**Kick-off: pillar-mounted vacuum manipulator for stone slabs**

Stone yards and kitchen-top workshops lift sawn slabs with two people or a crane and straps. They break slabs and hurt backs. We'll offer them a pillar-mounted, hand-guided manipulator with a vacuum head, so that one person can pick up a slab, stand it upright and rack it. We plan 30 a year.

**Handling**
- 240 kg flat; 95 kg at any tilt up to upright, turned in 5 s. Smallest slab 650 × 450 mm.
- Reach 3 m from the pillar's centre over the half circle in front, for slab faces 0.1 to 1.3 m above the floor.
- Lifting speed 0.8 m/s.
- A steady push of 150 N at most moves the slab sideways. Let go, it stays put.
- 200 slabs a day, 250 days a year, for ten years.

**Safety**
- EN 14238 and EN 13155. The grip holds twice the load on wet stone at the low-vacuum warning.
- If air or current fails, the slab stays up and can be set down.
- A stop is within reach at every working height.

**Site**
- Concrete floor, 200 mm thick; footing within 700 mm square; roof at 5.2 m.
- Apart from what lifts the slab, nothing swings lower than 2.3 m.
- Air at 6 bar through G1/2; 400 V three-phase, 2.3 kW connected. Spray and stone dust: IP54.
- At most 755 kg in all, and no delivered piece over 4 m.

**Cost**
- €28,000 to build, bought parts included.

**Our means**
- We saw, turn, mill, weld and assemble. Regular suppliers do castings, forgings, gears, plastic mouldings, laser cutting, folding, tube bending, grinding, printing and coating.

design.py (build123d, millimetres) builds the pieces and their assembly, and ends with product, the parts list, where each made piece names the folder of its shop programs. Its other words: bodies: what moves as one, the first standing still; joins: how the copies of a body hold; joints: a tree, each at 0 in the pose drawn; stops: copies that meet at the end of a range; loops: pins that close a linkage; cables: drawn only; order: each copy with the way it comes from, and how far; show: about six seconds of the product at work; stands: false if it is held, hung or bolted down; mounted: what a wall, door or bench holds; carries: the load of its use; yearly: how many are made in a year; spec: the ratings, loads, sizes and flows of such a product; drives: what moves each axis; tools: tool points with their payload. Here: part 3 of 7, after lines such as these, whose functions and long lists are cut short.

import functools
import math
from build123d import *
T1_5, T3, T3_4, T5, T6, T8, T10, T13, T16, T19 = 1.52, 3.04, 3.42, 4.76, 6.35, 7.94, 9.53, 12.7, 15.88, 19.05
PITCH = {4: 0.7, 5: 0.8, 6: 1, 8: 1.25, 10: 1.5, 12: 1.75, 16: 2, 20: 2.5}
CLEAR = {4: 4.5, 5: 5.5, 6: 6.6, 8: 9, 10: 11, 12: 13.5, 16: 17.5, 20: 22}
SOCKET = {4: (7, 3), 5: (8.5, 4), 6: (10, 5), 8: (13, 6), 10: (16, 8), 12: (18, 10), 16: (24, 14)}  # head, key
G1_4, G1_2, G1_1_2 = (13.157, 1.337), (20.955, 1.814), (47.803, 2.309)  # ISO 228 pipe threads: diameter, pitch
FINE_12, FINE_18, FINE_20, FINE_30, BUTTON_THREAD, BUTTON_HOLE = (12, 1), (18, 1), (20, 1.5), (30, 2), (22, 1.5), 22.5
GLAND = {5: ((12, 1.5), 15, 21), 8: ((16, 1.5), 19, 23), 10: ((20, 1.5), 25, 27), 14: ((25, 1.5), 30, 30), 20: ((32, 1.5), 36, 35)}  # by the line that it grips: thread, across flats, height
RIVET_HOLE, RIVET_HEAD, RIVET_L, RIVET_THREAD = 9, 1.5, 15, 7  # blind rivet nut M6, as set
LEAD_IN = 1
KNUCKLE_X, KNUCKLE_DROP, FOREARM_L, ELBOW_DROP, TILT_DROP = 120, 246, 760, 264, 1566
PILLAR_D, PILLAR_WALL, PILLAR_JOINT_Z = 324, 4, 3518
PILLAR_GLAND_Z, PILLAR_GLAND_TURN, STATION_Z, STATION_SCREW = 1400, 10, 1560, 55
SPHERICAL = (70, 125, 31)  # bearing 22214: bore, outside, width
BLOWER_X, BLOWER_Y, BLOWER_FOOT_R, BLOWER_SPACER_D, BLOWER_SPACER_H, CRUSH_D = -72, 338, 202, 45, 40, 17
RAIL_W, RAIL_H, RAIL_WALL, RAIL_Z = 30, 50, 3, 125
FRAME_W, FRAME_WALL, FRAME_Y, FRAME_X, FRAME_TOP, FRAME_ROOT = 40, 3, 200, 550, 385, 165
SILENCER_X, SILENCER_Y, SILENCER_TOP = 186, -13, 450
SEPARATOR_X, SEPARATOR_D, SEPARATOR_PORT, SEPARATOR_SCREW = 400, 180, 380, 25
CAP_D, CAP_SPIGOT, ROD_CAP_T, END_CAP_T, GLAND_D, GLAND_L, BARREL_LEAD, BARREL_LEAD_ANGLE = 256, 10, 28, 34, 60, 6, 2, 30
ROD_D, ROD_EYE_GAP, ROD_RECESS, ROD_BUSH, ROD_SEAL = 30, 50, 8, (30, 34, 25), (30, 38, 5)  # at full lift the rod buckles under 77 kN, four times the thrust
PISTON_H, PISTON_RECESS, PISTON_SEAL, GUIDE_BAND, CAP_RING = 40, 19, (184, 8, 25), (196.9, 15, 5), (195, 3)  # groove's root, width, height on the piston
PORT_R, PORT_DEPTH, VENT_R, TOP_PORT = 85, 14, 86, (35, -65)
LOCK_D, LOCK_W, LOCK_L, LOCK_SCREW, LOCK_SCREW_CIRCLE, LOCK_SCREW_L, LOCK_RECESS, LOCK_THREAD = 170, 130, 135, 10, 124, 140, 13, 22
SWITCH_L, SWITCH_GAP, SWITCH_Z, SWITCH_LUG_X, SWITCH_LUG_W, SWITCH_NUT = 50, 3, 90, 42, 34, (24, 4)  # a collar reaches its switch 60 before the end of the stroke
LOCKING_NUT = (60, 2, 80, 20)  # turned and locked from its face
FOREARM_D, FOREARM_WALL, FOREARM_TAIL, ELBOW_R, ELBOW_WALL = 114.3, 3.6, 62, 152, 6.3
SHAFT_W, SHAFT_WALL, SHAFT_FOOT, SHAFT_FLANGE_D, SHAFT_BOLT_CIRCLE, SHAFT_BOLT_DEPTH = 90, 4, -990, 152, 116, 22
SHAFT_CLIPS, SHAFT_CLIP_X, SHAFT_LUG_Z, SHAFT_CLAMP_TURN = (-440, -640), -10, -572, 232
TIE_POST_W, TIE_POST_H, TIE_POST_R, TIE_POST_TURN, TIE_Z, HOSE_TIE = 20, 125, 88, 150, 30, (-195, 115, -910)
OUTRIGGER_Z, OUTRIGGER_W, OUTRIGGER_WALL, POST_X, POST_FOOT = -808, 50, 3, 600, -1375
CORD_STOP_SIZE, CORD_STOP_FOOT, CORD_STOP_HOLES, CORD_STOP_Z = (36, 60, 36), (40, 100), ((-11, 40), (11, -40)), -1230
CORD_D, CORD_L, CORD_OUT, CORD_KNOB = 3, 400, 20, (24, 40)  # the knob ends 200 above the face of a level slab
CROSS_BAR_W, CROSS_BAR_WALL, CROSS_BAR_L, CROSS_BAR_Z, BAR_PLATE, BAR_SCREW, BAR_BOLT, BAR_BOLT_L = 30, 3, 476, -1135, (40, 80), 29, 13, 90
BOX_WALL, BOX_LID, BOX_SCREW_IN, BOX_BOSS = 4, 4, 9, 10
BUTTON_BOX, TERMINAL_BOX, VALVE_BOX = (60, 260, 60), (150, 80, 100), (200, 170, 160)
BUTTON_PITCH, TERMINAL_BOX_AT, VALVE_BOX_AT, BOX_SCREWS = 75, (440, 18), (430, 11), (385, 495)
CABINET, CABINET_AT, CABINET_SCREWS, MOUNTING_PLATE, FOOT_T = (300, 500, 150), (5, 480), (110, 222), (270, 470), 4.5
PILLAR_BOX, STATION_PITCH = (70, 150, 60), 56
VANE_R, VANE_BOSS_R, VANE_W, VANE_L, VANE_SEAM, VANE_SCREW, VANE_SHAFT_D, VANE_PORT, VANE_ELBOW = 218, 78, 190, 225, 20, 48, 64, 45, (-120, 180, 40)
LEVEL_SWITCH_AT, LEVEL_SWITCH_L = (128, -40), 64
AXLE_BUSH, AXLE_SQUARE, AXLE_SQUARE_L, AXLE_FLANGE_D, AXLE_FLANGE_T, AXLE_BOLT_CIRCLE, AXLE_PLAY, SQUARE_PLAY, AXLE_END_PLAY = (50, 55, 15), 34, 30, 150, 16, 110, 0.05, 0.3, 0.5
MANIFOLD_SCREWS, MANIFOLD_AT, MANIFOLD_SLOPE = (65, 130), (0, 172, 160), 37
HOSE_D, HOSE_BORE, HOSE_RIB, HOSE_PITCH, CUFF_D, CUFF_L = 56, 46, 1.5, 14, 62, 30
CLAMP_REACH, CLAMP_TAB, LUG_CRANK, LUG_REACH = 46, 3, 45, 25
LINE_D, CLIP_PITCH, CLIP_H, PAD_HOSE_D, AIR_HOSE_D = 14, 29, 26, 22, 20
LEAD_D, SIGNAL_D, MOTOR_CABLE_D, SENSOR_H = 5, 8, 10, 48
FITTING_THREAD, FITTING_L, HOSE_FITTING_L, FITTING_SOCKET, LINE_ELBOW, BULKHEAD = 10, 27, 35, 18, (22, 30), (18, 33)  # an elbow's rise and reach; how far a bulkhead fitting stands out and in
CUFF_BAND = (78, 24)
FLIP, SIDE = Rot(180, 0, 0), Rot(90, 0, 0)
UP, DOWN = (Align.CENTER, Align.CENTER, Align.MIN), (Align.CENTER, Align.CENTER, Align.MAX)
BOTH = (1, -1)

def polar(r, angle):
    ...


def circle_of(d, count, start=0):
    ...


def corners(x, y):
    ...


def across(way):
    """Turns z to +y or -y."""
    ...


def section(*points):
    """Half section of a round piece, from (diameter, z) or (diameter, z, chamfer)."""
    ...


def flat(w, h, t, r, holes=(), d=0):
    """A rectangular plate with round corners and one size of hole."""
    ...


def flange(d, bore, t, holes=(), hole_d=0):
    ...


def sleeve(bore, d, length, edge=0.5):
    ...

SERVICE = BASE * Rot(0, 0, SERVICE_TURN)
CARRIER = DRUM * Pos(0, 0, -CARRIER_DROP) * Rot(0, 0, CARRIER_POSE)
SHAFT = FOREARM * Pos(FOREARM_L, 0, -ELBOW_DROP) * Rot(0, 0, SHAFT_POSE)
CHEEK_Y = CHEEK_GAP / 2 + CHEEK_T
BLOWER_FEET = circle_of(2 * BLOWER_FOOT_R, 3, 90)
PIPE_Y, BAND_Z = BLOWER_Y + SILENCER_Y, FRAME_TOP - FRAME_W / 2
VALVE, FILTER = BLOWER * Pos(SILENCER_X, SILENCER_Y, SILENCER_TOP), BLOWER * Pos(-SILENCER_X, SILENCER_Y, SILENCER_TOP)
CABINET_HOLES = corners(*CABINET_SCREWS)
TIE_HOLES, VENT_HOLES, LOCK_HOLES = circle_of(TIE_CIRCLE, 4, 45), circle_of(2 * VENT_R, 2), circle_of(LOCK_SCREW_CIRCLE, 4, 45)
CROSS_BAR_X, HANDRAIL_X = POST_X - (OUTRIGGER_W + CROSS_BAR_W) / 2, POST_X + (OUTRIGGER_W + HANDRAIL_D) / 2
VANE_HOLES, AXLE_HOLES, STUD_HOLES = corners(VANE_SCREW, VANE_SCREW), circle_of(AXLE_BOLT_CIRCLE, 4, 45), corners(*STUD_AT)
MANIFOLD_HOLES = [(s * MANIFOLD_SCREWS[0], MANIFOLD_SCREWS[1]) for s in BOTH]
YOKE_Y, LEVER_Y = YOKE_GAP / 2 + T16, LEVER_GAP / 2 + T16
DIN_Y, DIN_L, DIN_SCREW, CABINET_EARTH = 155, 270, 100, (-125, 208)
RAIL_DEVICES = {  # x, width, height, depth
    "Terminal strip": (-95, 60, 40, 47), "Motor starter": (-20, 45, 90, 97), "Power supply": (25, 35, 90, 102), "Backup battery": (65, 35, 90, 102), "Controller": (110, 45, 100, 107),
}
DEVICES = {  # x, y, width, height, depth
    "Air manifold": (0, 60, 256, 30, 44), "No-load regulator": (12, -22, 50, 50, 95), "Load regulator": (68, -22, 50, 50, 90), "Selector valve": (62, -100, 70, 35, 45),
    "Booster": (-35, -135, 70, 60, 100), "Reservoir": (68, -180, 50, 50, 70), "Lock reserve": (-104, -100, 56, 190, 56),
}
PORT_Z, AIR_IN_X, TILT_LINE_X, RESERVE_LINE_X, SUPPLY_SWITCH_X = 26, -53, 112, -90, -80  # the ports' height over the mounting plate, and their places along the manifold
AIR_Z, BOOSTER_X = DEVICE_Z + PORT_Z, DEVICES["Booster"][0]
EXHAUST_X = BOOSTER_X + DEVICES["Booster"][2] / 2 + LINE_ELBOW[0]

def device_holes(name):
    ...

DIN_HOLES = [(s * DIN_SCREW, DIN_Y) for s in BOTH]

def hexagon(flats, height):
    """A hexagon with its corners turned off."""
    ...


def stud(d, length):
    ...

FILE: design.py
def make_grease_nipple():
    with BuildPart() as nipple:  # DIN 71412 A
        add(hexagon(7, 3))
        revolve(section((0, -5.5), (6, -5.5, 0.6), (6, 3), (4.9, 4.4), (4.9, 5.8), (6.5, 6.8), (6.5, 7.9), (3.2, 10.5), (0, 10.5)), Axis.Z)
    return nipple.part


def make_locking_nut():
    d, _, outside, height = LOCKING_NUT
    with BuildPart() as ring:  # its three locking screws are drawn as their sockets
        add(sleeve(d, outside, height))
        with Locations(*[(x, y, height) for x, y in circle_of((d + outside) / 2, 4, 45)]):  # for a face spanner
            Hole(5 / 2, 6)
        with BuildSketch(Plane.XY.offset(height)):
            with PolarLocations((d + outside) / 4, 3):
                RegularPolygon(1.5, 6, major_radius=False)
        extrude(amount=-4, mode=Mode.SUBTRACT)
    return ring.part


@functools.cache
def slotted_nut(d, _, outside, height):
    with BuildPart() as ring:
        revolve(section((d, 0), (outside, 0, 0.5), (outside, height, 3), (d, height)), Axis.Z)
        with PolarLocations(outside / 2, 4):
            Box(6, 7, height, align=UP, mode=Mode.SUBTRACT)
    return ring.part


# ==== Bought bearings, seals and rod ends
CONE_ANGLE = 14


def cup_race(bore, outside, cup):
    """The cup's raceway: its diameter at the cup's back, and its growth a millimetre."""
    growth = 2 * math.tan(math.radians(CONE_ANGLE))
    return outside - 0.13 * (outside - bore) - cup * growth, growth


@functools.cache
def taper_cup(bore, outside, _, cup):
    race, growth = cup_race(bore, outside, cup)
    with BuildPart() as ring:
        revolve(section((race, 0), (outside, 0, 1), (outside, cup), (race + cup * growth, cup)), Axis.Z)
    return ring.part


@functools.cache
def taper_cone(bore, outside, width, cup):
    race, growth = cup_race(bore, outside, cup)
    roller, middle = 0.22 * (outside - bore), 0.46 * width
    slant = roller / math.cos(math.radians(CONE_ANGLE))
    pitch = race + middle * growth - slant - 0.06
    track = lambda z: race + z * growth - 2 * slant + 0.6
    with BuildPart() as ring:
        revolve(section((bore, 0), (track(0), 0), (track(0.86 * width), 0.86 * width), (pitch + 1, 0.89 * width), (pitch + 1, width), (bore, width, 1.5)), Axis.Z)
        count = int(math.pi * pitch / (1.35 * roller))
        with Locations(*[Rot(0, 0, 360 * k / count) * Pos(pitch / 2, 0, middle) * Rot(0, CONE_ANGLE, 0) for k in range(count)]):
            Cylinder(roller / 2, 0.62 * width)
    return ring.part


RACE_R = 55.5


@functools.cache
def make_spherical_outer_ring():
    _, outside, width = SPHERICAL
    with BuildPart() as ring:
        revolve(section((0, -width / 2), (outside, -width / 2, 1), (outside, width / 2, 1), (0, width / 2)), Axis.Z)
        Sphere(RACE_R, mode=Mode.SUBTRACT)
    return ring.part


@functools.cache
def make_spherical_inner_ring():
    bore, _, width = SPHERICAL
    with BuildPart() as ring:
        revolve(section((bore, -width / 2, 1), (82, -width / 2), (87, 0), (82, width / 2), (bore, width / 2, 1)), Axis.Z)
        with Locations(*[Rot(0, 0, 22.5 * k + 5.6 * s) * Rot(0, 9 * s, 0) * Pos(math.sqrt((RACE_R - 0.03) ** 2 - 5.5 ** 2) - 6.5, 0, 0) for k in range(16) for s in BOTH]):
            Cylinder(6.5, 11)
    return ring.part


@functools.cache
def shaft_seal(d, outside, w):
    h = outside - d
    with BuildPart() as seal:
        revolve(section((d + 0.25 * h, 0), (outside, 0, 0.5), (outside, w, 0.5), (d + 0.72 * h, w), (d + 0.72 * h, 0.3 * w), (d + 0.4 * h, 0.3 * w), (d + 0.4 * h, 0.9 * w), (d + 0.2 * h, 0.9 * w), (d, 0.7 * w)), Axis.Z)
    return seal.part


def cup_seal(bore, outside, h):
    """A U-cup whose lips open to +z."""
    w = outside - bore
    with BuildPart() as seal:
        revolve(section((bore, 0), (outside, 0), (outside, h), (bore + 0.72 * w, h), (bore + 0.5 * w, 0.5 * h), (bore + 0.28 * w, h), (bore, h)), Axis.Z)
    return seal.part


def make_cap_o_ring():
    with BuildPart() as ring:
        Torus((CAP_RING[0] + CAP_RING[1]) / 2, CAP_RING[1] / 2)
    return ring.part


@functools.cache
def eye_ball(bore, width, _, __, ball, *___):
    with BuildPart() as inner:
        Sphere(ball / 2)
        Box(ball, width, ball, mode=Mode.INTERSECT)
        with Locations(SIDE):
            Hole(bore / 2)
    return inner.part


@functools.cache
def rod_end(bore, _, width, head, ball, length, thread, female=False):
    """The ball's bore runs along y, and the shank points up."""
    with BuildPart() as body:
        Cylinder(head / 2, width, rotation=(90, 0, 0))
        fillet(body.edges().filter_by(GeomType.CIRCLE), 0.15 * width)
        shank = 27.5 if female else bore
        revolve(section((0, 0.6 * ball), (width - 1, 0.6 * ball), (shank, min(length - thread, 0.5 * head + 8)), (shank, length, 1), (0, length)), Axis.Z)
        if female:
            with Locations((0, 0, length - 10)):
                add(hexagon(30, 10))
            with Locations((0, 0, length)):
                Cylinder(bore / 2, thread, align=DOWN, mode=Mode.SUBTRACT)
        Sphere(ball / 2 + 0.03, mode=Mode.SUBTRACT)
    return body.part


def make_weld_elbow():
    with BuildPart() as elbow:  # EN 10253, 3D
        with BuildSketch(Plane.YZ):
            Circle(FOREARM_D / 2)
            Circle(FOREARM_D / 2 - ELBOW_WALL, mode=Mode.SUBTRACT)
        revolve(axis=Axis((0, 0, -ELBOW_R), (0, 1, 0)), revolution_arc=90)
    return elbow.part


# ==== Bought vacuum set
MOTOR_BOX = (0, 140, 250)
MOTOR_GLAND = Pos(MOTOR_BOX[0] + 48, MOTOR_BOX[1] + 10, MOTOR_BOX[2] + 25) * Rot(0, 90, 0)
PIPE_IN = 20  # length of the pipe threads
VALVE_AXIS, VALVE_SIDE, VALVE_CUFF, VALVE_PLUG = BAND_Z + SEPARATOR_PORT - RAIL_Z - RAIL_H / 2 - BLOWER_SPACER_H - SILENCER_TOP, 75, (0, -45, 215), (0, 95, 190)
FILTER_AXIS, FILTER_PORT, FILTER_UNION_L = 172, (0, 75, 295), 44
RELIEF_AXIS, RELIEF_TOP, ELBOW_RISE, ELBOW_TURN = 75, 135, 68, -12
SEPARATOR_STUB = 140
UNION_L = SEPARATOR_X - SEPARATOR_STUB - BLOWER_X - SILENCER_X - VALVE_SIDE
RELIEF = FILTER * Pos(*FILTER_PORT)
CHECK_VALVE = RELIEF * Pos(0, 0, RELIEF_TOP) * Rot(0, 0, ELBOW_TURN)
ELBOW_CUFF = Pos(0, 0, ELBOW_RISE) * Rot(0, 100, 0)


def make_blower_housing():
    with BuildPart() as blower:
        revolve(section((0, 0), (400, 0), (446, 22), (464, 55), (464, 100), (478, 100), (478, 116), (456, 116), (430, 142), (230, 150), (230, 166), (190, 166), (190, 385), (216, 385), (216, 478, 14), (0, 478)), Axis.Z)
        with BuildSketch(Plane.XZ.offset(-2.5)):  # cooling ribs round the housing
            Polygon((150, 2), (207, 2), (231, 22), (240, 55), (240, 101), (215, 101), align=None)
            Polygon((112, 140), (222, 115), (232, 115), (222, 152), (112, 160), align=None)
        rib = extrude(amount=5, mode=Mode.PRIVATE)
        with PolarLocations(0, 24, 7.5):
            add(rib)
        with Locations((0, 0, 165)), PolarLocations(100, 30, 6):  # the motor's fins
            Box(14, 4, 221, align=UP)
        with Locations((0, 0, 88)), PolarLocations(238, 9, 10):  # bolt lugs of the cover
            Cylinder(11, 42, align=UP)
        with Locations(MOTOR_BOX):
            Box(96, 100, 100)
            with Locations((0, 52, 0)):
                Box(100, 6, 104)
            with Locations(across(1) * Pos(0, 0, 55)), GridLocations(82, 86, 2, 2):  # the lid's screws
                Cylinder(4, 3, align=UP)
        with Locations((0, 102, 345)):  # the motor's rating plate
            Box(80, 14, 56)
        with Locations((0, 0, 385)):  # the fan cowl's rim and screws
            Cylinder(110.5, 8, align=UP)
            with Locations((0, 0, 20)), PolarLocations(108, 4, 45), Locations(Rot(0, 90, 0)):
                Cylinder(4.5, 6)
        with PolarLocations(100, 12, 7.5):  # ribs and boss of the cover
            Box(150, 5, 8, align=DOWN)
        Cylinder(30, 10, align=DOWN)
        with Locations(*[(s * SILENCER_X, SILENCER_Y, 112) for s in BOTH]):
            Cylinder(66, SILENCER_TOP - 112 - 20, align=UP)
            with Locations((0, 0, SILENCER_TOP - 112)):
                Cylinder(69, 20, align=DOWN)
                Hole(G1_1_2[0] / 2, SILENCER_TOP - 90)
                with Locations((0, 0, -40)):  # finger screen
                    add(flange(G1_1_2[0] + 2, 9, 2, circle_of(30, 7), 9))
        revolve(section((0, 30), (290, 30), (330, 14), (400, 14), (436, 50), (436, 100), (400, 126), (330, 126), (290, 100), (30.1, 100), (30.1, 400), (180, 400), (180, 450), (0, 450)), Axis.Z, mode=Mode.SUBTRACT)
        revolve(section((0, 200), (101, 200), (101, 350), (0, 350)), Axis.Z, mode=Mode.SUBTRACT)
        with Locations(*[Pos(x, y, 0) for x, y in BLOWER_FEET]):
            Cylinder(20, 24, align=UP)
            Cylinder(10 / 2, 22, align=UP, mode=Mode.SUBTRACT)
        with Locations(MOTOR_GLAND):
            Hole(GLAND[MOTOR_CABLE_D][0][0] / 2, 25)
    return blower.part


def make_blower_impeller():
    with BuildPart() as rotor:
        revolve(section((0, 45), (60, 45), (60, 60), (330, 60), (330, 70), (60, 70), (60, 99.9), (30, 99.9), (30, 200.1), (100, 200.1), (100, 345), (30, 345), (30, 410), (160, 410), (160, 435), (0, 435)), Axis.Z)
        with Locations((0, 0, 65)), PolarLocations(182, 30):
            Box(46, 3, 56)
    return rotor.part


def spigot(length):
    """A male G1 1/2 thread under z = 0, a hexagon, and a neck."""
    with BuildPart() as neck:
        Cylinder(G1_1_2[0] / 2, PIPE_IN, align=DOWN)
        add(hexagon(62, 14))
        Cylinder(29, length, align=UP)
    return neck.part

def make_reversing_valve():
    with BuildPart() as valve:
        add(spigot(VALVE_AXIS))
        with Locations(Pos(0, -85, VALVE_AXIS) * across(1)):
            add(sleeve(20, 92, 215, 3))
            Cylinder(20, 200, align=UP)
            with Locations((0, 0, 215)):
                add(sleeve(30, 100, 12, 2))
        with Locations(Pos(0, 0, VALVE_AXIS) * Rot(0, 90, 0)):
            Cylinder(30, VALVE_SIDE, align=UP)
        with Locations(VALVE_CUFF):
            Cylinder(CUFF_D / 2, VALVE_CUFF[2] - VALVE_AXIS, align=DOWN)
        with Locations(VALVE_PLUG):
            Box(34, 44, VALVE_PLUG[2] - VALVE_AXIS - 30, align=DOWN)
        with Locations(Pos(0, -75, VALVE_AXIS) * across(1)):
            Cylinder(34, 110, align=UP, mode=Mode.SUBTRACT)
        with Locations(Pos(VALVE_SIDE, 0, VALVE_AXIS) * Rot(0, 90, 0)):
            Cylinder(G1_1_2[0] / 2, VALVE_SIDE, align=DOWN, mode=Mode.SUBTRACT)
        with Locations(VALVE_CUFF):
            Cylinder(HOSE_D / 2, CUFF_L, align=DOWN, mode=Mode.SUBTRACT)
            Cylinder(20, VALVE_CUFF[2] - VALVE_AXIS, align=DOWN, mode=Mode.SUBTRACT)
        with Locations((0, 0, -PIPE_IN)):
            Cylinder(19, VALVE_AXIS, align=UP, mode=Mode.SUBTRACT)
    return valve.part


def make_vacuum_filter():
    with BuildPart() as can:
        with Locations((0, 0, FILTER_UNION_L)):
            Cylinder(29, FILTER_AXIS - FILTER_UNION_L, align=UP)
        with Locations(FILTER_PORT):
            Cylinder(31, 60, align=DOWN)
        with Locations(Pos(0, -50, FILTER_AXIS) * across(1)):
            add(revolve(section((0, 0), (198, 0, 12), (198, 268), (208, 268), (208, 282, 3), (70, 282), (62, 290), (0, 290)), Axis.Z, mode=Mode.PRIVATE))
            with Locations((0, 0, 282)), PolarLocations(78, 6, 15):
                Cylinder(8, 7, align=UP)
            with PolarLocations(99, 3, 80):  # toggle clips of the lid
                with Locations((2, 0, 215)):
                    Box(8, 18, 42, align=UP)
                with Locations((5, 0, 250)):
                    Box(6, 8, 36, align=UP)
            add(revolve(section((0, 4), (192, 4, 11), (192, 274), (130, 274), (130, 60), (100, 60), (100, 274), (0, 274)), Axis.Z, mode=Mode.PRIVATE), mode=Mode.SUBTRACT)
        with Locations(FILTER_PORT):
            Cylinder(G1_1_2[0] / 2, 40, align=DOWN, mode=Mode.SUBTRACT)
        with Locations((0, 0, FILTER_UNION_L)):
            Cylinder(G1_1_2[0] / 2, PIPE_IN + 5, align=UP, mode=Mode.SUBTRACT)
            Cylinder(19, FILTER_AXIS - FILTER_UNION_L - 80, align=UP, mode=Mode.SUBTRACT)
    return can.part


def make_relief_valve():
    with BuildPart() as tee:
        add(spigot(RELIEF_TOP))
        with Locations((0, 0, RELIEF_TOP)):
            Cylinder(33, 16, align=DOWN)
        with Locations(Pos(0, -55, RELIEF_AXIS) * across(1)):
            add(revolve(section((0, 0), (72, 0, 8), (72, 150), (80, 150), (80, 170, 3), (36, 170), (36, 160), (0, 160)), Axis.Z, mode=Mode.PRIVATE))
        with Locations((0, 0, RELIEF_TOP)):
            Cylinder(G1_1_2[0] / 2, PIPE_IN + 5, align=DOWN, mode=Mode.SUBTRACT)
        Hole(19)
    return tee.part


def make_check_valve():
    with BuildPart() as elbow:
        add(spigot(ELBOW_RISE))
        with Locations((0, 0, ELBOW_RISE)):
            Sphere(33)
        with Locations(ELBOW_CUFF):
            Cylinder(CUFF_D / 2, 50 + CUFF_L, align=UP)
            Cylinder(19, 50, align=UP, mode=Mode.SUBTRACT)
            with Locations((0, 0, 50)):
                Cylinder(HOSE_D / 2, CUFF_L, align=UP, mode=Mode.SUBTRACT)
        with Locations((0, 0, -PIPE_IN)):
            Cylinder(20, PIPE_IN + ELBOW_RISE + 15, align=UP, mode=Mode.SUBTRACT)
    return elbow.part


def pipe_union(length):
    with BuildPart() as union:  # its nut draws two halves together, so that neither neighbour is turned; all three are one solid
        with Locations((0, 0, -PIPE_IN)):
            Cylinder(G1_1_2[0] / 2, length + 2 * PIPE_IN, align=UP)
        Cylinder(28, length, align=UP)
        add(hexagon(60, 12))
        with Locations((0, 0, length - 30)):
            add(hexagon(68, 30))
        Hole(19)
    return union.part


SEPARATOR_LUG = PIPE_Y - FRAME_Y - FRAME_W / 2 - T6
CUFF_END, CUFF_OUTSIDE, SEPARATOR_FOOT = 55, 72, -88


def make_water_separator():
    d = SEPARATOR_D
    with BuildPart() as vessel:
        revolve(section((0, SEPARATOR_FOOT), (60, SEPARATOR_FOOT), (130, -72), (d - 10, -48), (d, -25), (d, 455), (d + 6, 455), (d + 6, 488), (d - 10, 503), (0, 512)), Axis.Z)
        with Locations((0, 55, SEPARATOR_PORT + 5)):  # rating plate on its bracket
            Box(72, 106, 84)
        with Locations(Pos(0, 0, SEPARATOR_PORT) * Rot(0, 90, 0)):
            Cylinder(31, 2 * SEPARATOR_STUB)
        revolve(section((0, -78), (60, -78), (128, -68), (d - 15, -45), (d - 5, -25), (d - 5, 486), (d - 14, 499), (0, 508)), Axis.Z, mode=Mode.SUBTRACT)
        with Locations((0, 0, 350)):  # the baffle that throws the water down
            Box(2, d - 4, 290)
        with Locations(Pos(0, 0, SEPARATOR_FOOT) * FLIP):
            Hole(G1_2[0] / 2, 12)
        with Locations(Pos(SEPARATOR_STUB, 0, SEPARATOR_PORT) * Rot(0, 90, 0)):
            Cylinder(G1_1_2[0] / 2, 70, align=DOWN, mode=Mode.SUBTRACT)
        with Locations(Pos(-SEPARATOR_STUB, 0, SEPARATOR_PORT) * Rot(0, -90, 0)):
            Cylinder(G1_1_2[0] / 2, 70, align=DOWN, mode=Mode.SUBTRACT)
    return vessel.part


def make_separator_band():
    with BuildPart() as band:
        with BuildSketch(Plane.XY.offset(-FRAME_W / 2)):
            Circle(SEPARATOR_D / 2 + 4)
            Rectangle(2 * SEPARATOR_SCREW + 24, SEPARATOR_LUG, align=(Align.CENTER, Align.MAX))
            Circle(SEPARATOR_D / 2, mode=Mode.SUBTRACT)
        extrude(amount=FRAME_W)
        with Locations(*[Pos(s * SEPARATOR_SCREW, -SEPARATOR_LUG, 0) * across(-1) for s in BOTH]):
            Hole(8 / 2, 10)
    return band.part


def make_drain_cock():
    with BuildPart() as cock:
        revolve(section((0, 10), (G1_2[0], 10), (G1_2[0], 0), (50, 0), (50, -22, 2), (26, -22), (26, -40), (34, -42), (34, -88), (20, -90), (20, -112), (12, -114), (12, -140), (0, -140)), Axis.Z)
        with Locations((0, 0, -48), (0, 0, -96)):
            add(hexagon(32, 12))
        with Locations((0, 24, -66)):
            Box(50, 16, 8)
    return cock.part


def make_hose_cuff():
    with BuildPart() as cuff:
        revolve(section((0, -PIPE_IN), (G1_1_2[0], -PIPE_IN), (G1_1_2[0], 0), (60, 0), (60, 18), (CUFF_OUTSIDE, 18), (CUFF_OUTSIDE, CUFF_END, 2), (0, CUFF_END)), Axis.Z)
        with Locations((0, 0, 2)):
            add(hexagon(64, 12))
        Hole(19)
        with Locations((0, 0, CUFF_END)):
            Hole(HOSE_D / 2 + 0.5, CUFF_L)
    return cuff.part


def make_cuff_band():
    d, w = CUFF_BAND
    with BuildPart() as band:  # one solid with its screw
        add(sleeve(CUFF_OUTSIDE, d, w))
        with Locations((0, d / 2 + 4, w / 2)):
            Box(26, 12, w - 8)
            with Locations(Pos(13, 0, 0) * Rot(0, 90, 0)):
                add(hexagon(10, 4))
    return band.part


def ribbed_hose(points, tangents):
    """A spiral suction hose with a plain end for each cuff."""
    ends = [Vector(*points[0]) - Vector(*tangents[0]).normalized() * (CUFF_L + 2), Vector(*points[-1]) + Vector(*tangents[1]).normalized() * (CUFF_L + 2)]
    with BuildLine() as path:
        Spline(*points, tangents=tangents, tangent_scalars=(1, 1))
    line = path.edge()
    steps = 2 * round(line.length / HOSE_PITCH)
    planes = [Plane(ends[0], z_dir=tangents[0])]
    for origin, heading in [(line @ (k / steps), line % (k / steps)) for k in range(steps + 1)] + [(ends[1], line % 1)]:
        planes.append(Plane(origin, x_dir=planes[-1].x_dir - heading * planes[-1].x_dir.dot(heading), z_dir=heading))
    ribs = [HOSE_D / 2] + [HOSE_D / 2 - HOSE_RIB * (k % 2) for k in range(steps + 1)] + [HOSE_D / 2]
    outer = [Wire.make_circle(r, plane) for r, plane in zip(ribs, planes)]
    inner = [Wire.make_circle(HOSE_BORE / 2, plane) for plane in [planes[0], *planes[1:-1:2], planes[-1]]]
    walls = [face for rings in (outer, inner) for face in Shell.make_loft(rings, ruled=True).faces()]
    with BuildPart() as hose:
        add(Solid(Shell(walls + [Face(outer[k], [inner[k]]) for k in (0, -1)])), clean=False)
    return hose.part


def spot(frame, x=0, y=0, z=0):
    return tuple((frame * Pos(x, y, z)).position)


def way(frame, x, y, z):
    return tuple(((frame * Pos(x, y, z)).position - frame.position).normalized())


def make_filter_hose():
    start, end = CARRIER.inverse() * VALVE * Pos(*VALVE_CUFF), CARRIER.inverse() * CHECK_VALVE * ELBOW_CUFF * Pos(0, 0, 50 + CUFF_L)
    return ribbed_hose([spot(start, z=2), (85, 295, 945), (-30, 345, 1045), spot(end, z=2)], [(0, 0, 1), way(end, 0, 0, -1)])


SHAFT_LUG = Pos(0, -SHAFT_W / 2, SHAFT_LUG_Z + T6) * FLIP
SHAFT_CLAMP = Pos(-LUG_CRANK, -SHAFT_W / 2 - LUG_REACH, SHAFT_LUG_Z + T6) * Rot(0, 0, SHAFT_CLAMP_TURN)
CLAMP_RING = Pos(CLAMP_REACH, 0, CLAMP_TAB / 2) * across(-1)
JOINER_L = 2 * CUFF_L + 30
MANIFOLD_CUFF = Pos(*MANIFOLD_AT) * Rot(0, MANIFOLD_SLOPE - 90, 0) * Pos(0, 0, 45 + CUFF_L)
MANIFOLD_OUTLET, MANIFOLD_GAUGE = Pos(*MANIFOLD_AT) * Rot(0, 90, 0) * Pos(0, 0, 70), Pos(*MANIFOLD_AT) * Rot(0, 30, 0) * Pos(0, 0, 46)


def make_head_hose():
    start, end = SHAFT_CLAMP * CLAMP_RING * Pos(0, 0, JOINER_L / 2), Pos(0, 0, -TILT_DROP) * MANIFOLD_CUFF
    return ribbed_hose([spot(start, z=2), (-160, -15, -600), (-182, 60, -700), HOSE_TIE, (-208, 145, -1115), (-160, 168, -1265), spot(end, z=2)], [way(start, 0, 0, 1), way(end, 0, 0, -1)])


def make_hose_joiner():
    end = JOINER_L / 2
    with BuildPart() as joiner:
        revolve(section((HOSE_D, end), (CUFF_D, end, 1), (CUFF_D, -end, 1), (HOSE_D + 1, -end), (HOSE_D + 1, CUFF_L - end), (HOSE_BORE, CUFF_L - end), (HOSE_BORE, end - CUFF_L), (HOSE_D, end - CUFF_L)), Axis.Z)
    return joiner.part


@functools.cache
def make_hose_clamp():
    with BuildPart() as clamp:
        with BuildSketch():
            with Locations((4, 0)):
                RectangleRounded(28, 22, 4)
            Circle(CLEAR[6] / 2, mode=Mode.SUBTRACT)
        extrude(amount=CLAMP_TAB)
        with Locations(CLAMP_RING):
            Cylinder(CUFF_D / 2 + 2, 22)
            Cylinder(CUFF_D / 2, 22, mode=Mode.SUBTRACT)
    return clamp.part


def make_suction_manifold():
    with BuildPart() as manifold:
        with BuildSketch(Plane.XZ.offset(-YOKE_Y)):
            with Locations((0, MANIFOLD_SCREWS[1] + 10)):
                RectangleRounded(2 * MANIFOLD_SCREWS[0] + 24, 44, 8)
            with Locations(*MANIFOLD_HOLES):
                Circle(CLEAR[8] / 2, mode=Mode.SUBTRACT)
        extrude(amount=-6)
        with Locations(MANIFOLD_AT):
            Sphere(34)
            with Locations(across(-1)):
                Cylinder(16, MANIFOLD_AT[1] - YOKE_Y, align=UP)
        with Locations(MANIFOLD_CUFF):
            Cylinder(CUFF_D / 2, 45 + CUFF_L, align=DOWN)
        with Locations(MANIFOLD_OUTLET):
            Cylinder(15, 70, align=DOWN)
        with Locations(MANIFOLD_GAUGE):
            Cylinder(11, 30, align=DOWN)
            Cylinder(G1_4[0] / 2, 46, align=DOWN, mode=Mode.SUBTRACT)
        with Locations(MANIFOLD_CUFF):
            Cylinder(HOSE_D / 2, CUFF_L, align=DOWN, mode=Mode.SUBTRACT)
            Cylinder(22, 55 + CUFF_L, align=DOWN, mode=Mode.SUBTRACT)
        with Locations(MANIFOLD_OUTLET):
            Cylinder(PAD_HOSE_D / 2 + 0.5, 70, align=DOWN, mode=Mode.SUBTRACT)
    return manifold.part


@functools.cache
def screw_in(thread, length, flats, d, height, bore):
    """A fitting with a male thread under z = 0, a hexagon and a round body."""
    with BuildPart() as fitting:
        Cylinder(thread[0] / 2, length, align=DOWN)
        add(hexagon(flats, 0.3 * flats))
        revolve(section((0, 0), (d, 0), (d, height, 0.12 * d), (0, height)), Axis.Z)
        if bore:
            Hole(bore / 2)
    return fitting.part


def gland(d):
    thread, flats, height = GLAND[d]
    return screw_in(thread, BOX_BOSS - 1, flats, flats - 1, height, d + 0.5)


def make_silencer():
    return screw_in(G1_2, 12, 24, 22, 34, 14)


def make_pad_nipple():
    with BuildPart() as nipple:
        add(screw_in(G1_2, 12, 32, 30, 40, 15))
        with Locations((0, 0, 40)):
            Hole(PAD_HOSE_D / 2 + 0.5, 25)
    return nipple.part


@functools.cache
def straight_fitting(line, flats, length):
    with BuildPart() as fitting:  # body, collet and seal are one solid
        add(screw_in(G1_2, FITTING_THREAD, flats, flats - 1, length, 12))
        with Locations((0, 0, length)):
            Hole(line / 2 + 0.1, FITTING_SOCKET)
    return fitting.part


@functools.cache
def make_line_elbow():
    rise, reach = LINE_ELBOW
    with BuildPart() as elbow:  # it swivels on its thread, and its line leaves toward +x
        add(screw_in(G1_2, FITTING_THREAD, 24, 20, rise, 0))
        with Locations(Pos(reach, 0, rise) * Rot(0, 90, 0)):
            Cylinder(11.5, reach + 11, align=DOWN)
            Cylinder(12 / 2 + 0.25, reach + 7, align=DOWN, mode=Mode.SUBTRACT)
            Cylinder(LINE_D / 2 + 0.1, FITTING_SOCKET, align=DOWN, mode=Mode.SUBTRACT)
        with Locations((0, 0, rise)):
            Cylinder(12 / 2, rise + FITTING_THREAD, align=DOWN, mode=Mode.SUBTRACT)
    return elbow.part


def make_exhaust_bulkhead():
    (thread, flats, _), (outside, inside) = GLAND[LINE_D], BULKHEAD
    with BuildPart() as fitting:  # the line is pushed in from inside the cabinet, and the silencer is screwed in outside
        add(screw_in(thread, BOX_BOSS - 1, flats, flats - 1, outside, 0))
        Cylinder(11, inside, align=DOWN)
        with Locations((0, 0, outside)):
            CounterBoreHole(12 / 2, G1_2[0] / 2, PORT_DEPTH)
        with Locations(Pos(0, 0, -inside) * FLIP):
            Hole(LINE_D / 2 + 0.1, FITTING_SOCKET)
    return fitting.part


def make_pressure_switch():
    return screw_in(G1_4, 10, 22, 21, SENSOR_H, 0)


def make_vacuum_gauge():
    with BuildPart() as gauge:  # case, dial and pointer are one solid
        Cylinder(G1_4[0] / 2, 11, align=DOWN)
        Box(14, 14, 8, align=UP)
        revolve(section((0, 8), (47, 8, 2), (47, 29.5), (49, 29.5), (49, 35.5, 0.8), (44, 35.5), (44, 31), (0, 31)), Axis.Z)
        with Locations((0, 0, 31)):
            with PolarLocations(18, 13, 45, 270, endpoint=True):
                Box(4, 0.8, 0.6, mode=Mode.SUBTRACT)
            with PolarLocations(5, 1, 45):
                Box(20, 1.5, 1, align=UP)
    return gauge.part


# ==== Bought tilt drive: a quadrant vane actuator whose vane swings from +y to +x
def vane_outline(grow):
    with BuildSketch() as outline:
        Circle(VANE_R + grow)
        with Locations((VANE_R, VANE_R)):
            RectangleRounded(2 * (VANE_R + VANE_BOSS_R + grow), 2 * (VANE_R + VANE_BOSS_R + grow), VANE_BOSS_R + grow, mode=Mode.INTERSECT)
        fillet([v for v in outline.vertices() if max(v.X, v.Y) > VANE_R / 2 and min(v.X, v.Y) < -1], 42 + grow)
    return outline.sketch


VANE_PORTS = [Pos(*VANE_ELBOW) * FLIP * Pos(0, 0, 35), Rot(0, 0, VANE_PORT) * Pos(VANE_R + VANE_SEAM, 0, 0) * Rot(0, 90, 0)]
LEVEL_PORT = Pos(-VANE_BOSS_R, *LEVEL_SWITCH_AT) * Rot(0, -90, 0)
VANE_SEAM_BOLTS = [polar(VANE_R + 10, a) for a in (-6, 9, 24, 36, 57, 72)] + [p for k in (10, 65, 120, 165) for p in ((-VANE_BOSS_R - 10, k), (k, -VANE_BOSS_R - 10))] + [polar(VANE_BOSS_R + 10, 225)]
VANE_T, GALLERY_D, GALLERY_R, GALLERY_END, POCKET_R = 24, 8, 216, -6, 170


def make_vane_case():
    with BuildPart() as case:
        extrude(vane_outline(0), VANE_W / 2, both=True)
        fillet(case.edges().filter_by(lambda e: abs(e.center().Z) > VANE_W / 2 - 1), 30)
        extrude(vane_outline(VANE_SEAM), 11, both=True)
        Cylinder(VANE_BOSS_R + 3, VANE_L)
        with Locations(*VANE_SEAM_BOLTS):
            Cylinder(7, 40)
        with Locations((-VANE_BOSS_R, 92, 0), (92, -VANE_BOSS_R, 0)):  # ribs
            Box(12, 12, VANE_W - 60)
        with Locations(VANE_ELBOW):
            Sphere(17)
            with Locations(Rot(0, 90, 0)):
                Cylinder(15, 60, align=UP)
        with Locations(VANE_PORTS[0]):
            Cylinder(16, 35, align=DOWN)
        with Locations(VANE_PORTS[1]):
            Cylinder(16, 24, align=DOWN)
        with Locations(*VANE_PORTS):
            Hole(AIR_HOSE_D / 2 + 0.5, 16)
        # Each port leads to a pocket in an end wall, behind the vane at that end of its swing
        with Locations(VANE_PORTS[0]):
            Hole(GALLERY_D / 2 - 0.5, 37)
        with Locations(Pos(*VANE_ELBOW) * Rot(0, 90, 0) * Pos(0, 0, -GALLERY_D)):
            Cylinder(GALLERY_D / 2, GALLERY_D - VANE_ELBOW[0] - VANE_T / 2, align=UP, mode=Mode.SUBTRACT)
        with Locations(VANE_PORTS[1]):
            Hole(GALLERY_D / 2 - 0.5, VANE_R + VANE_SEAM - GALLERY_R)
        with BuildSketch(Plane.XZ.rotated((0, 0, GALLERY_END - 2))):
            with Locations((GALLERY_R, 0)):
                Circle(GALLERY_D / 2)
        revolve(axis=Axis.Z, revolution_arc=VANE_PORT - GALLERY_END + 4, mode=Mode.SUBTRACT)
        with Locations(Rot(0, 0, GALLERY_END) * Pos(GALLERY_R, 0, 0) * Rot(0, 90, 0)):
            Cylinder(GALLERY_D / 2 - 0.5, GALLERY_R - POCKET_R, align=DOWN, mode=Mode.SUBTRACT)
        with Locations((-VANE_T / 2, POCKET_R)):
            Box(VANE_T, 40, 100, mode=Mode.SUBTRACT)
        with Locations((POCKET_R, -VANE_T / 2)):
            Box(40, VANE_T, 100, mode=Mode.SUBTRACT)
        with Locations(LEVEL_PORT):
            Hole(FINE_12[0] / 2, VANE_BOSS_R)
        with BuildSketch():
            Circle(VANE_R - 12)
            with Locations((-VANE_T / 2, -VANE_T / 2)):
                Rectangle(VANE_R + VANE_T, VANE_R + VANE_T, align=(Align.MIN, Align.MIN), mode=Mode.INTERSECT)
        extrude(amount=VANE_W / 2 - 40, both=True, mode=Mode.SUBTRACT)
        Hole(VANE_SHAFT_D / 2 + 0.04)
        with Locations(*[Pos(x, y, s * VANE_L / 2) for x, y in VANE_HOLES for s in BOTH]):
            Hole(10 / 2, 20)
    return case.part


def make_vane_shaft():
    with BuildPart() as shaft:
        Cylinder(VANE_SHAFT_D / 2, VANE_L - 0.4)
        with BuildSketch():
            Rectangle(VANE_T, VANE_R, align=(Align.CENTER, Align.MIN))
            Circle(VANE_R - 12.1, mode=Mode.INTERSECT)
        extrude(amount=VANE_W / 2 - 40.1, both=True)
        with Locations(*[(0, 0, s * VANE_L / 2) for s in BOTH]):
            Box(AXLE_SQUARE, AXLE_SQUARE, 2 * AXLE_SQUARE_L + 2, mode=Mode.SUBTRACT)
    return shaft.part


# ==== Bought boxes, controls and line fittings
def port(size, wall, along, z):
    """A place on a wall of a box, with z pointing out."""
    normal = {"+x": (1, 0), "-x": (-1, 0), "+y": (0, 1), "-y": (0, -1)}[wall]
    return Location(Plane((normal[0] * size[0] / 2 + along * abs(normal[1]), normal[1] * size[1] / 2 + along * abs(normal[0]), z), x_dir=(0, 0, 1), z_dir=(*normal, 0)))


def lid_holes(size):
    return corners(size[0] / 2 - BOX_SCREW_IN + 1, size[1] / 2 - BOX_SCREW_IN + 1)


CABINET_PLACE = CARRIER * Pos(CABINET_AT[0], -CHEEK_Y, CABINET_AT[1]) * SIDE
TERMINAL_PLACE = SHAFT * Pos(TERMINAL_BOX_AT[0], -OUTRIGGER_W / 2 - RIVET_HEAD, OUTRIGGER_Z + TERMINAL_BOX_AT[1]) * SIDE
VALVE_PLACE = SHAFT * Pos(VALVE_BOX_AT[0], OUTRIGGER_W / 2 + RIVET_HEAD, OUTRIGGER_Z + VALVE_BOX_AT[1]) * Rot(0, 0, 180) * SIDE
BUTTON_PLACES = [SHAFT * Pos(CROSS_BAR_X - BUTTON_BOX[2] / 2 + 2, s * (CROSS_BAR_L / 2 + T5 + BUTTON_BOX[0] / 2), CROSS_BAR_Z) * Rot(0, 0, 90) * SIDE * Rot(0, 0, 90 + 90 * s) for s in (-1, 1)]
BUTTON_HOLES = [(0, k * BUTTON_PITCH) for k in (1, 0, -1)]
STATION_PLACE = SERVICE * Location(Plane((PILLAR_D / 2 + RIVET_HEAD, 0, STATION_Z), x_dir=(0, 1, 0), z_dir=(1, 0, 0)))
LID_HOLES = {"Button box": BUTTON_HOLES, "Pillar box": [(0, s * STATION_PITCH / 2) for s in BOTH]}
CABINET_PORTS = [(d, port(CABINET, *at)) for d, *at in ((LINE_D, "+y", -98, 30), (LINE_D, "+y", AIR_IN_X, AIR_Z), (SIGNAL_D, "+x", 224, 75), (MOTOR_CABLE_D, "+x", 72, 75), (AIR_HOSE_D, "-y", BOOSTER_X, AIR_Z),
                                                        (LINE_D, "-y", TILT_LINE_X, AIR_Z), (LINE_D, "-y", TILT_LINE_X, 100), (LEAD_D, "-x", 155, 34), (LEAD_D, "-x", 110, 24), (LEAD_D, "-x", 110, 50),
                                                        *[(LEAD_D, "-x", y, 100) for y in (200, 170, 140, 110, 80)], (SIGNAL_D, "-x", -30, 104), (LEAD_D, "-y", 70, 125))]  # each with the size of its line
EXHAUST_PORT, STATION_PORTS = port(CABINET, "-y", EXHAUST_X, AIR_Z), [(SIGNAL_D, port(PILLAR_BOX, "-y", 0, 30))]
TERMINAL_SOCKET, TERMINAL_PORTS = port(TERMINAL_BOX, "-x", 5, 30), [(SIGNAL_D, port(TERMINAL_BOX, "+x", 5, 30)), (LEAD_D, port(TERMINAL_BOX, "+x", 5, 70))]
TILT_VALVE_AT, HEAD_STRIP_AT, VALVE_STRIP_AT = (37, 30), (0, 5), (0, -50)
TILT_VALVE_SIZE, TILT_INLET_X, TILT_OUTLETS, TILT_OUTLET_Z = (87, 44, 75), -20, (23, -22), 52
VALVE_PORTS = [(d, port(VALVE_BOX, *at)) for d, *at in ((LINE_D, "+x", TILT_VALVE_AT[1], BOX_BOSS + TILT_VALVE_SIZE[2] + LINE_ELBOW[0]), (LEAD_D, "-y", -10, 100), (LEAD_D, "-y", 37, 100), (SIGNAL_D, "-x", 45, 45),
                                                        *[(AIR_HOSE_D, "-y", TILT_VALVE_AT[0] + x, BOX_BOSS + TILT_OUTLET_Z) for x in TILT_OUTLETS])]
BUTTON_PORTS = [(SIGNAL_D, port(BUTTON_BOX, wall, 0, 16)) for wall in ("+y", "-y")]
CABINET_VENTS, VALVE_VENTS = [port(CABINET, "-y", -20, 100)], [port(VALVE_BOX, "-y", -50, 100)]
PANEL_PORTS = [port(VALVE_BOX, "-x", y, 125) for y in (10, 55)] + [port(VALVE_BOX, "+y", -70, 45)]  # two lamps that face the operator, and the buzzer on top
BUTTON_FIXINGS = [port(BUTTON_BOX, "+x", s * BAR_SCREW, BUTTON_BOX[2] / 2 - 2) for s in BOTH]
TERMINAL_FIXINGS = [(x - TERMINAL_BOX_AT[0], -TERMINAL_BOX_AT[1]) for x in BOX_SCREWS]
VALVE_FIXINGS = [(VALVE_BOX_AT[0] - x, -VALVE_BOX_AT[1]) for x in BOX_SCREWS]
STATION_FIXINGS = [(0, s * STATION_SCREW) for s in BOTH]
TILT_VALVE_HOLES, HEAD_STRIP_HOLES = [(0, s * 30) for s in BOTH], [(s * 32, 0) for s in BOTH]


def floor_bosses(at, holes):
    return [((4, PITCH[4]), Pos(at[0] + x, at[1] + y, BOX_BOSS), BOX_BOSS - 2) for x, y in holes]


def wall_bosses(ports, vents=()):
    return [(GLAND[d][0], place, BOX_BOSS) for d, place in ports] + [(G1_2, place, BOX_BOSS) for place in vents]


def back_holes(d, holes):
    return [(d, Pos(x, y, 0) * FLIP) for x, y in holes]


# Each box: its size, its tapped bosses as (thread, mouth, depth), and its plain holes as (diameter, mouth)
BOXES = {
    "Cabinet": (CABINET, wall_bosses([*CABINET_PORTS, (LINE_D, EXHAUST_PORT)], CABINET_VENTS), back_holes(CLEAR[8], CABINET_HOLES)),
    "Terminal box": (TERMINAL_BOX, wall_bosses([(LINE_D, TERMINAL_SOCKET), *TERMINAL_PORTS]) + floor_bosses(HEAD_STRIP_AT, HEAD_STRIP_HOLES), back_holes(CLEAR[6], TERMINAL_FIXINGS)),
    "Valve box": (VALVE_BOX, wall_bosses(VALVE_PORTS, VALVE_VENTS) + floor_bosses(TILT_VALVE_AT, TILT_VALVE_HOLES) + floor_bosses(VALVE_STRIP_AT, HEAD_STRIP_HOLES),
                  back_holes(CLEAR[6], VALVE_FIXINGS) + [(BUTTON_HOLE, place) for place in PANEL_PORTS]),
    "Button box": (BUTTON_BOX, wall_bosses(BUTTON_PORTS) + [((5, PITCH[5]), place, BOX_BOSS - 1) for place in BUTTON_FIXINGS], []),
    "Pillar box": (PILLAR_BOX, wall_bosses(STATION_PORTS), back_holes(CLEAR[6], STATION_FIXINGS)),
}


@functools.cache
def enclosure(name):
    size, bosses, plain = BOXES[name]
    with BuildPart() as box:
        with BuildSketch():
            RectangleRounded(*size[:2], 6)
        extrude(amount=size[2] - BOX_LID)
        with BuildSketch(Plane.XY.offset(BOX_WALL)):
            Rectangle(size[0] - 2 * BOX_WALL, size[1] - 2 * BOX_WALL)
            with Locations(*lid_holes(size)):
                Rectangle(10, 10, mode=Mode.SUBTRACT)
        extrude(amount=size[2], mode=Mode.SUBTRACT)
        with Locations(*[(x, y, size[2] - BOX_LID) for x, y in lid_holes(size)]):
            Hole(4 / 2, 14)
        for (d, _), mouth, depth in bosses:
            with Locations(mouth):
                Cylinder(d / 2 + 3.5, BOX_BOSS, align=DOWN)
                Hole(d / 2, depth)
        for d, mouth in plain:
            with Locations(mouth):
                Hole(d / 2, BOX_WALL + 0.5)
    return box.part


@functools.cache
def enclosure_lid(name):
    size = BOXES[name][0]
    with BuildPart() as lid:
        add(flat(*size[:2], BOX_LID, 6, lid_holes(size), CLEAR[4]))
        if name in LID_HOLES:
            with Locations(*LID_HOLES[name]):
                Hole(BUTTON_HOLE / 2)
    return lid.part


def lid_place(name):
    return Pos(0, 0, BOXES[name][0][2] - BOX_LID)


def lid_screws(name):
    return [Pos(x, y, BOXES[name][0][2]) for x, y in lid_holes(BOXES[name][0])]


def footed(w, h, depth, holes, knob=0, ports=()):
    """A device on a foot with two screw holes, and its tapped ports as (thread, mouth); a regulator or a booster is round above its block."""
    with BuildPart() as device:
        with BuildSketch():
            SlotCenterPoint((0, 0), holes[0], 14)
            with Locations(*holes):
                Circle(CLEAR[4] / 2, mode=Mode.SUBTRACT)
        extrude(amount=FOOT_T)
        Box(w, h, depth / 2 if knob else depth, align=UP)
        if knob:
            revolve(section((0, 0), (knob, 0), (knob, 0.7 * depth, 4), (24, 0.7 * depth), (24, 0.8 * depth), (32, 0.8 * depth), (32, depth, 2), (0, depth)), Axis.Z)
        for (d, _), mouth in ports:
            with Locations(mouth):
                Hole(d / 2, PORT_DEPTH)
    return device.part


def device_port(name, wall, along=0):
    return port(DEVICES[name][2:4], wall, along, PORT_Z)


# The ports that take a fitting, a switch or a valve of their own, to ISO 228
DEVICE_PORTS = {
    "Air manifold": [*[(G1_2, device_port("Air manifold", *at)) for at in (("+y", AIR_IN_X), ("-y", BOOSTER_X), ("-y", TILT_LINE_X))],
                     (G1_4, device_port("Air manifold", "-y", RESERVE_LINE_X)), (G1_4, Pos(SUPPLY_SWITCH_X, 0, DEVICES["Air manifold"][4]))],
    "Booster": [(G1_2, device_port("Booster", wall)) for wall in ("+y", "-y", "+x")],
    "Reservoir": [(G1_4, Pos(0, 0, DEVICES["Reservoir"][4]))],
}
TILT_VALVE_PORTS = [(G1_2, Pos(TILT_INLET_X, 0, TILT_VALVE_SIZE[2]))] + [(G1_2, port(TILT_VALVE_SIZE, "-y", x, TILT_OUTLET_Z)) for x in TILT_OUTLETS]


def device(name):
    _, _, w, h, depth = DEVICES[name]
    return footed(w, h, depth, device_holes(name), min(w, h) - 2 if name in ("No-load regulator", "Booster") else 0, DEVICE_PORTS.get(name, ()))


DIN_W, DIN_H = 35, 7.5  # top hat rail to EN 60715


def make_din_rail():
    half = [(12.5, 1), (12.5, DIN_H), (DIN_W / 2, DIN_H), (DIN_W / 2, DIN_H - 1), (13.5, DIN_H - 1), (13.5, 0)]
    with BuildPart() as rail:
        with BuildSketch(Plane.YZ):
            Polygon(*[(-y, z) for y, z in half], *half[::-1], align=None)
        extrude(amount=DIN_L / 2, both=True)
        with Locations(*[(x, 0) for x, _ in DIN_HOLES]):
            Hole(CLEAR[4] / 2)
    return rail.part


def rail_device(name):
    _, w, h, depth = RAIL_DEVICES[name]
    with BuildPart() as case:
        with Locations((0, 0, DIN_H - 3)):
            Box(w, h, depth - DIN_H + 3, align=UP)
        with Locations((0, 0, DIN_H)):  # two hooks grip the rail's edges
            Box(w, DIN_W, 1, align=DOWN, mode=Mode.SUBTRACT)
            Box(w, DIN_W - 1.2, 3, align=DOWN, mode=Mode.SUBTRACT)
    return case.part


LUG_T, LUG_L = 2, 18


def make_earth_lug():
    with BuildPart() as lug:  # one solid with its toothed washer
        add(flange(12, 6.4, LUG_T))
        with Locations((LUG_L, 0, 0)):
            Box(LUG_L - 5, 5, LUG_T, align=(Align.MAX, Align.CENTER, Align.MIN))
            Box(9, 5, 5, align=(Align.MAX, Align.CENTER, Align.MIN))
    return lug.part


def make_proximity_switch():
    return stud(FINE_18[0], SWITCH_L)


def make_tilt_valve():
    with BuildPart() as valve:
        add(footed(*TILT_VALVE_SIZE, TILT_VALVE_HOLES, ports=TILT_VALVE_PORTS))
        with Locations((-58, 0, 45)):  # coils
            Box(30, 30, 58)
    return valve.part


@functools.cache
def make_push_button():
    with BuildPart() as button:
        revolve(section((0, -36), (20, -36), (20, -14), (BUTTON_THREAD[0], -14), (BUTTON_THREAD[0], 0), (29.5, 0), (29.5, 11, 1.5), (23, 11), (23, 14, 1), (0, 14)), Axis.Z)
    return button.part


@functools.cache
def make_emergency_stop():
    with BuildPart() as button:
        revolve(section((0, -36), (20, -36), (20, -14), (BUTTON_THREAD[0], -14), (BUTTON_THREAD[0], 0), (29.5, 0), (29.5, 11), (20, 11), (20, 20), (40, 22), (40, 36, 4), (0, 39)), Axis.Z)
    return button.part


@functools.cache
def make_signal_lamp():
    with BuildPart() as lamp:
        revolve(section((0, -25), (BUTTON_THREAD[0], -25), (BUTTON_THREAD[0], 0), (29, 0), (29, 18, 6), (0, 18)), Axis.Z)
    return lamp.part


def make_load_knob():
    with BuildPart() as knob:
        revolve(section((0, -36), (20, -36), (20, -14), (BUTTON_THREAD[0], -14), (BUTTON_THREAD[0], 0), (29.5, 0), (29.5, 8), (22, 8), (22, 22, 2), (0, 22)), Axis.Z)
    return knob.part


def make_cord_stop():
    w, h, depth = CORD_STOP_SIZE
    with BuildPart() as switch:  # switch, cord and knob are one solid
        add(flat(*CORD_STOP_FOOT, BOX_WALL, 4, CORD_STOP_HOLES, CLEAR[6]))
        Box(w, h, depth, align=UP)
        with Locations(Pos(0, -h / 2, CORD_OUT) * across(-1)):
            Cylinder(CORD_D / 2, CORD_L, align=UP)
            with Locations((0, 0, CORD_L)):
                Cylinder(CORD_KNOB[0] / 2, CORD_KNOB[1], align=DOWN)
    return switch.part


def make_tilt_selector():
    with BuildPart() as selector:
        add(make_push_button())
        with Locations((0, 0, 10)):
            Box(7, 26, 16, align=UP)
    return selector.part


@functools.cache
def make_line_clip():
    with BuildPart() as clip:
        with BuildSketch(Plane.YZ):
            with Locations((0, CLIP_H / 2)):
                RectangleRounded(CLIP_PITCH + 24, CLIP_H, 3)
                with GridLocations(CLIP_PITCH, 0, 2, 1):
                    Circle(LINE_D / 2 + 0.25, mode=Mode.SUBTRACT)
        extrude(amount=10, both=True)
        Hole(CLEAR[6] / 2)
    return clip.part


CABLE_CLIP_TAB, CABLE_CLIP_RING = 2, Pos(15, 0, SIGNAL_D / 2 + 2.5) * across(-1)


@functools.cache
def make_cable_clip():
    with BuildPart() as clip:  # band and liner are one solid
        with BuildSketch():
            with Locations((4, 0)):
                RectangleRounded(24, 14, 4)
            Circle(CLEAR[6] / 2, mode=Mode.SUBTRACT)
        extrude(amount=CABLE_CLIP_TAB)
        with Locations(CABLE_CLIP_RING):
            Cylinder(SIGNAL_D / 2 + 2.3, 15)
            Cylinder(SIGNAL_D / 2 + 0.25, 15, mode=Mode.SUBTRACT)
    return clip.part


COUPLING, SOCKET_H, PLUG_ON, CONTROL_PLUG_L = (23, 1), 22, 10, 60  # round connector M23

def make_control_socket():
    with BuildPart() as socket:
        add(screw_in(GLAND[LINE_D][0], BOX_BOSS - 1, GLAND[LINE_D][1], COUPLING[0], SOCKET_H, 0))
        with Locations((6, 0, SOCKET_H)):  # keyway
            Box(4, 3, 6, align=DOWN, mode=Mode.SUBTRACT)
    return socket.part


def make_control_plug():
    d = COUPLING[0]
    with BuildPart() as plug:  # body, coupling ring and pins are one solid
        revolve(section((d, 0), (d + 5, 0, 1), (d + 5, 20, 1), (d + 2, 20), (d + 2, CONTROL_PLUG_L, 3), (0, CONTROL_PLUG_L), (0, PLUG_ON), (d, PLUG_ON)), Axis.Z)
        with Locations((6, 0, PLUG_ON)):  # key
            Box(3.6, 2.6, 5, align=DOWN)
    return plug.part


def grommet(bore, hole, t):
    rim = hole + round(0.8 * (hole - bore))
    with BuildPart() as ring:
        revolve(section((bore, -3), (rim, -3, 1), (rim, 0), (hole, 0), (hole, t), (rim, t), (rim, t + 3, 1), (bore, t + 3)), Axis.Z)
    return ring.part


BLOCKING_X, BLOCKING_L, BLOCKING_PLUG = 34, 250, 110


def make_blocking_valve():
    with BuildPart() as valve:  # z points away from the cylinder's port, and the body hangs along -x
        add(screw_in(G1_2, 12, 27, 26, BLOCKING_X + 14, 0))
        with Locations(Pos(0, 0, BLOCKING_X) * Rot(0, -90, 0)):
            add(revolve(section((0, 0), (24, 0), (24, 60), (40, 62), (40, 150), (24, 152), (24, 200), (30, 200), (30, BLOCKING_L, 3), (0, BLOCKING_L)), Axis.Z, mode=Mode.PRIVATE))
            with Locations((0, 0, 165)):
                add(hexagon(30, 14))
            with Locations((0, -22, BLOCKING_PLUG)):  # plug to EN 175301-803, form A
                Box(28, 24, 28)
            with Locations((0, 0, BLOCKING_L)):
                Hole(AIR_HOSE_D / 2 + 0.5, 20)
            Cylinder(6, BLOCKING_L, align=UP, mode=Mode.SUBTRACT)
        with Locations((0, 0, -12)):
            Cylinder(6.5, BLOCKING_X + 19, align=UP, mode=Mode.SUBTRACT)
    return valve.part


VALVE_H, COIL_Z, COIL_L = 85, 40, 55
LOCK_VALVE, LOCK_VALVE_Z, LOCK_SWITCH_L = (50, 38, 60), -95, 20
LOCK_COIL, LOCK_AIR = [Pos(LOCK_VALVE[0] / 2, -LOCK_D / 2 - 14, LOCK_VALVE_Z + s * 15) * Rot(0, 90, 0) for s in BOTH]
LOCK_SWITCH_PORT = Pos(LOCK_W / 2, -25, -105) * Rot(0, 90, 0)


def vent_valve(thread, flats, bore):
    with BuildPart() as valve:
        add(screw_in(thread, 12, flats, flats - 1, VALVE_H, 0))
        with Locations((0, 0, COIL_Z)):
            Box(COIL_L, 22, 30, align=(Align.MIN, Align.CENTER, Align.CENTER))
        Hole(bore / 2)
    return valve.part


def make_rod_lock():
    bush_d, bush_end = ROD_BUSH[1], ROD_BUSH[2] - LOCK_L
    with BuildPart() as lock:  # springs shut its cone on the rod, and air opens it; it is drawn open, as one solid
        revolve(section((bush_d, -LOCK_L, 0.5), (LOCK_D, -LOCK_L, 2), (LOCK_D, 0, LEAD_IN), (GLAND_D + 0.1, 0, 0.5), (GLAND_D + 0.1, -GLAND_L - 0.2), (ROD_D + 0.4, -GLAND_L - 0.2, LEAD_IN),
                        (ROD_D + 0.4, bush_end), (bush_d, bush_end)), Axis.Z)  # the bush in its nose guides the rod 177 from the piston's band at full lift
        Box(LOCK_W, LOCK_D + 2, LOCK_L, align=DOWN, mode=Mode.INTERSECT)
        with Locations((0, -LOCK_D / 2 - 9, LOCK_VALVE_Z)):  # its release valve
            Box(*LOCK_VALVE)
        with Locations(*[Pos(x, y, -LOCK_L) * FLIP for x, y in LOCK_HOLES]):
            CounterBoreHole(CLEAR[LOCK_SCREW] / 2, SOCKET[LOCK_SCREW][0] / 2 + 1, LOCK_RECESS)
        with Locations(LOCK_SWITCH_PORT):
            Hole(FINE_12[0] / 2, LOCK_SWITCH_L + 2)
    return lock.part


SERVICE_OUT, SERVICE_BODY, SERVICE_BODY_X = (65, 0, 45), (60, 64, 78), 10  # where the cable leaves the isolator; the service unit's body and its middle
SERVICE_OUTLET = Pos(SERVICE_BODY_X, SERVICE_BODY[1] / 2, SERVICE_OUT[2]) * across(1)
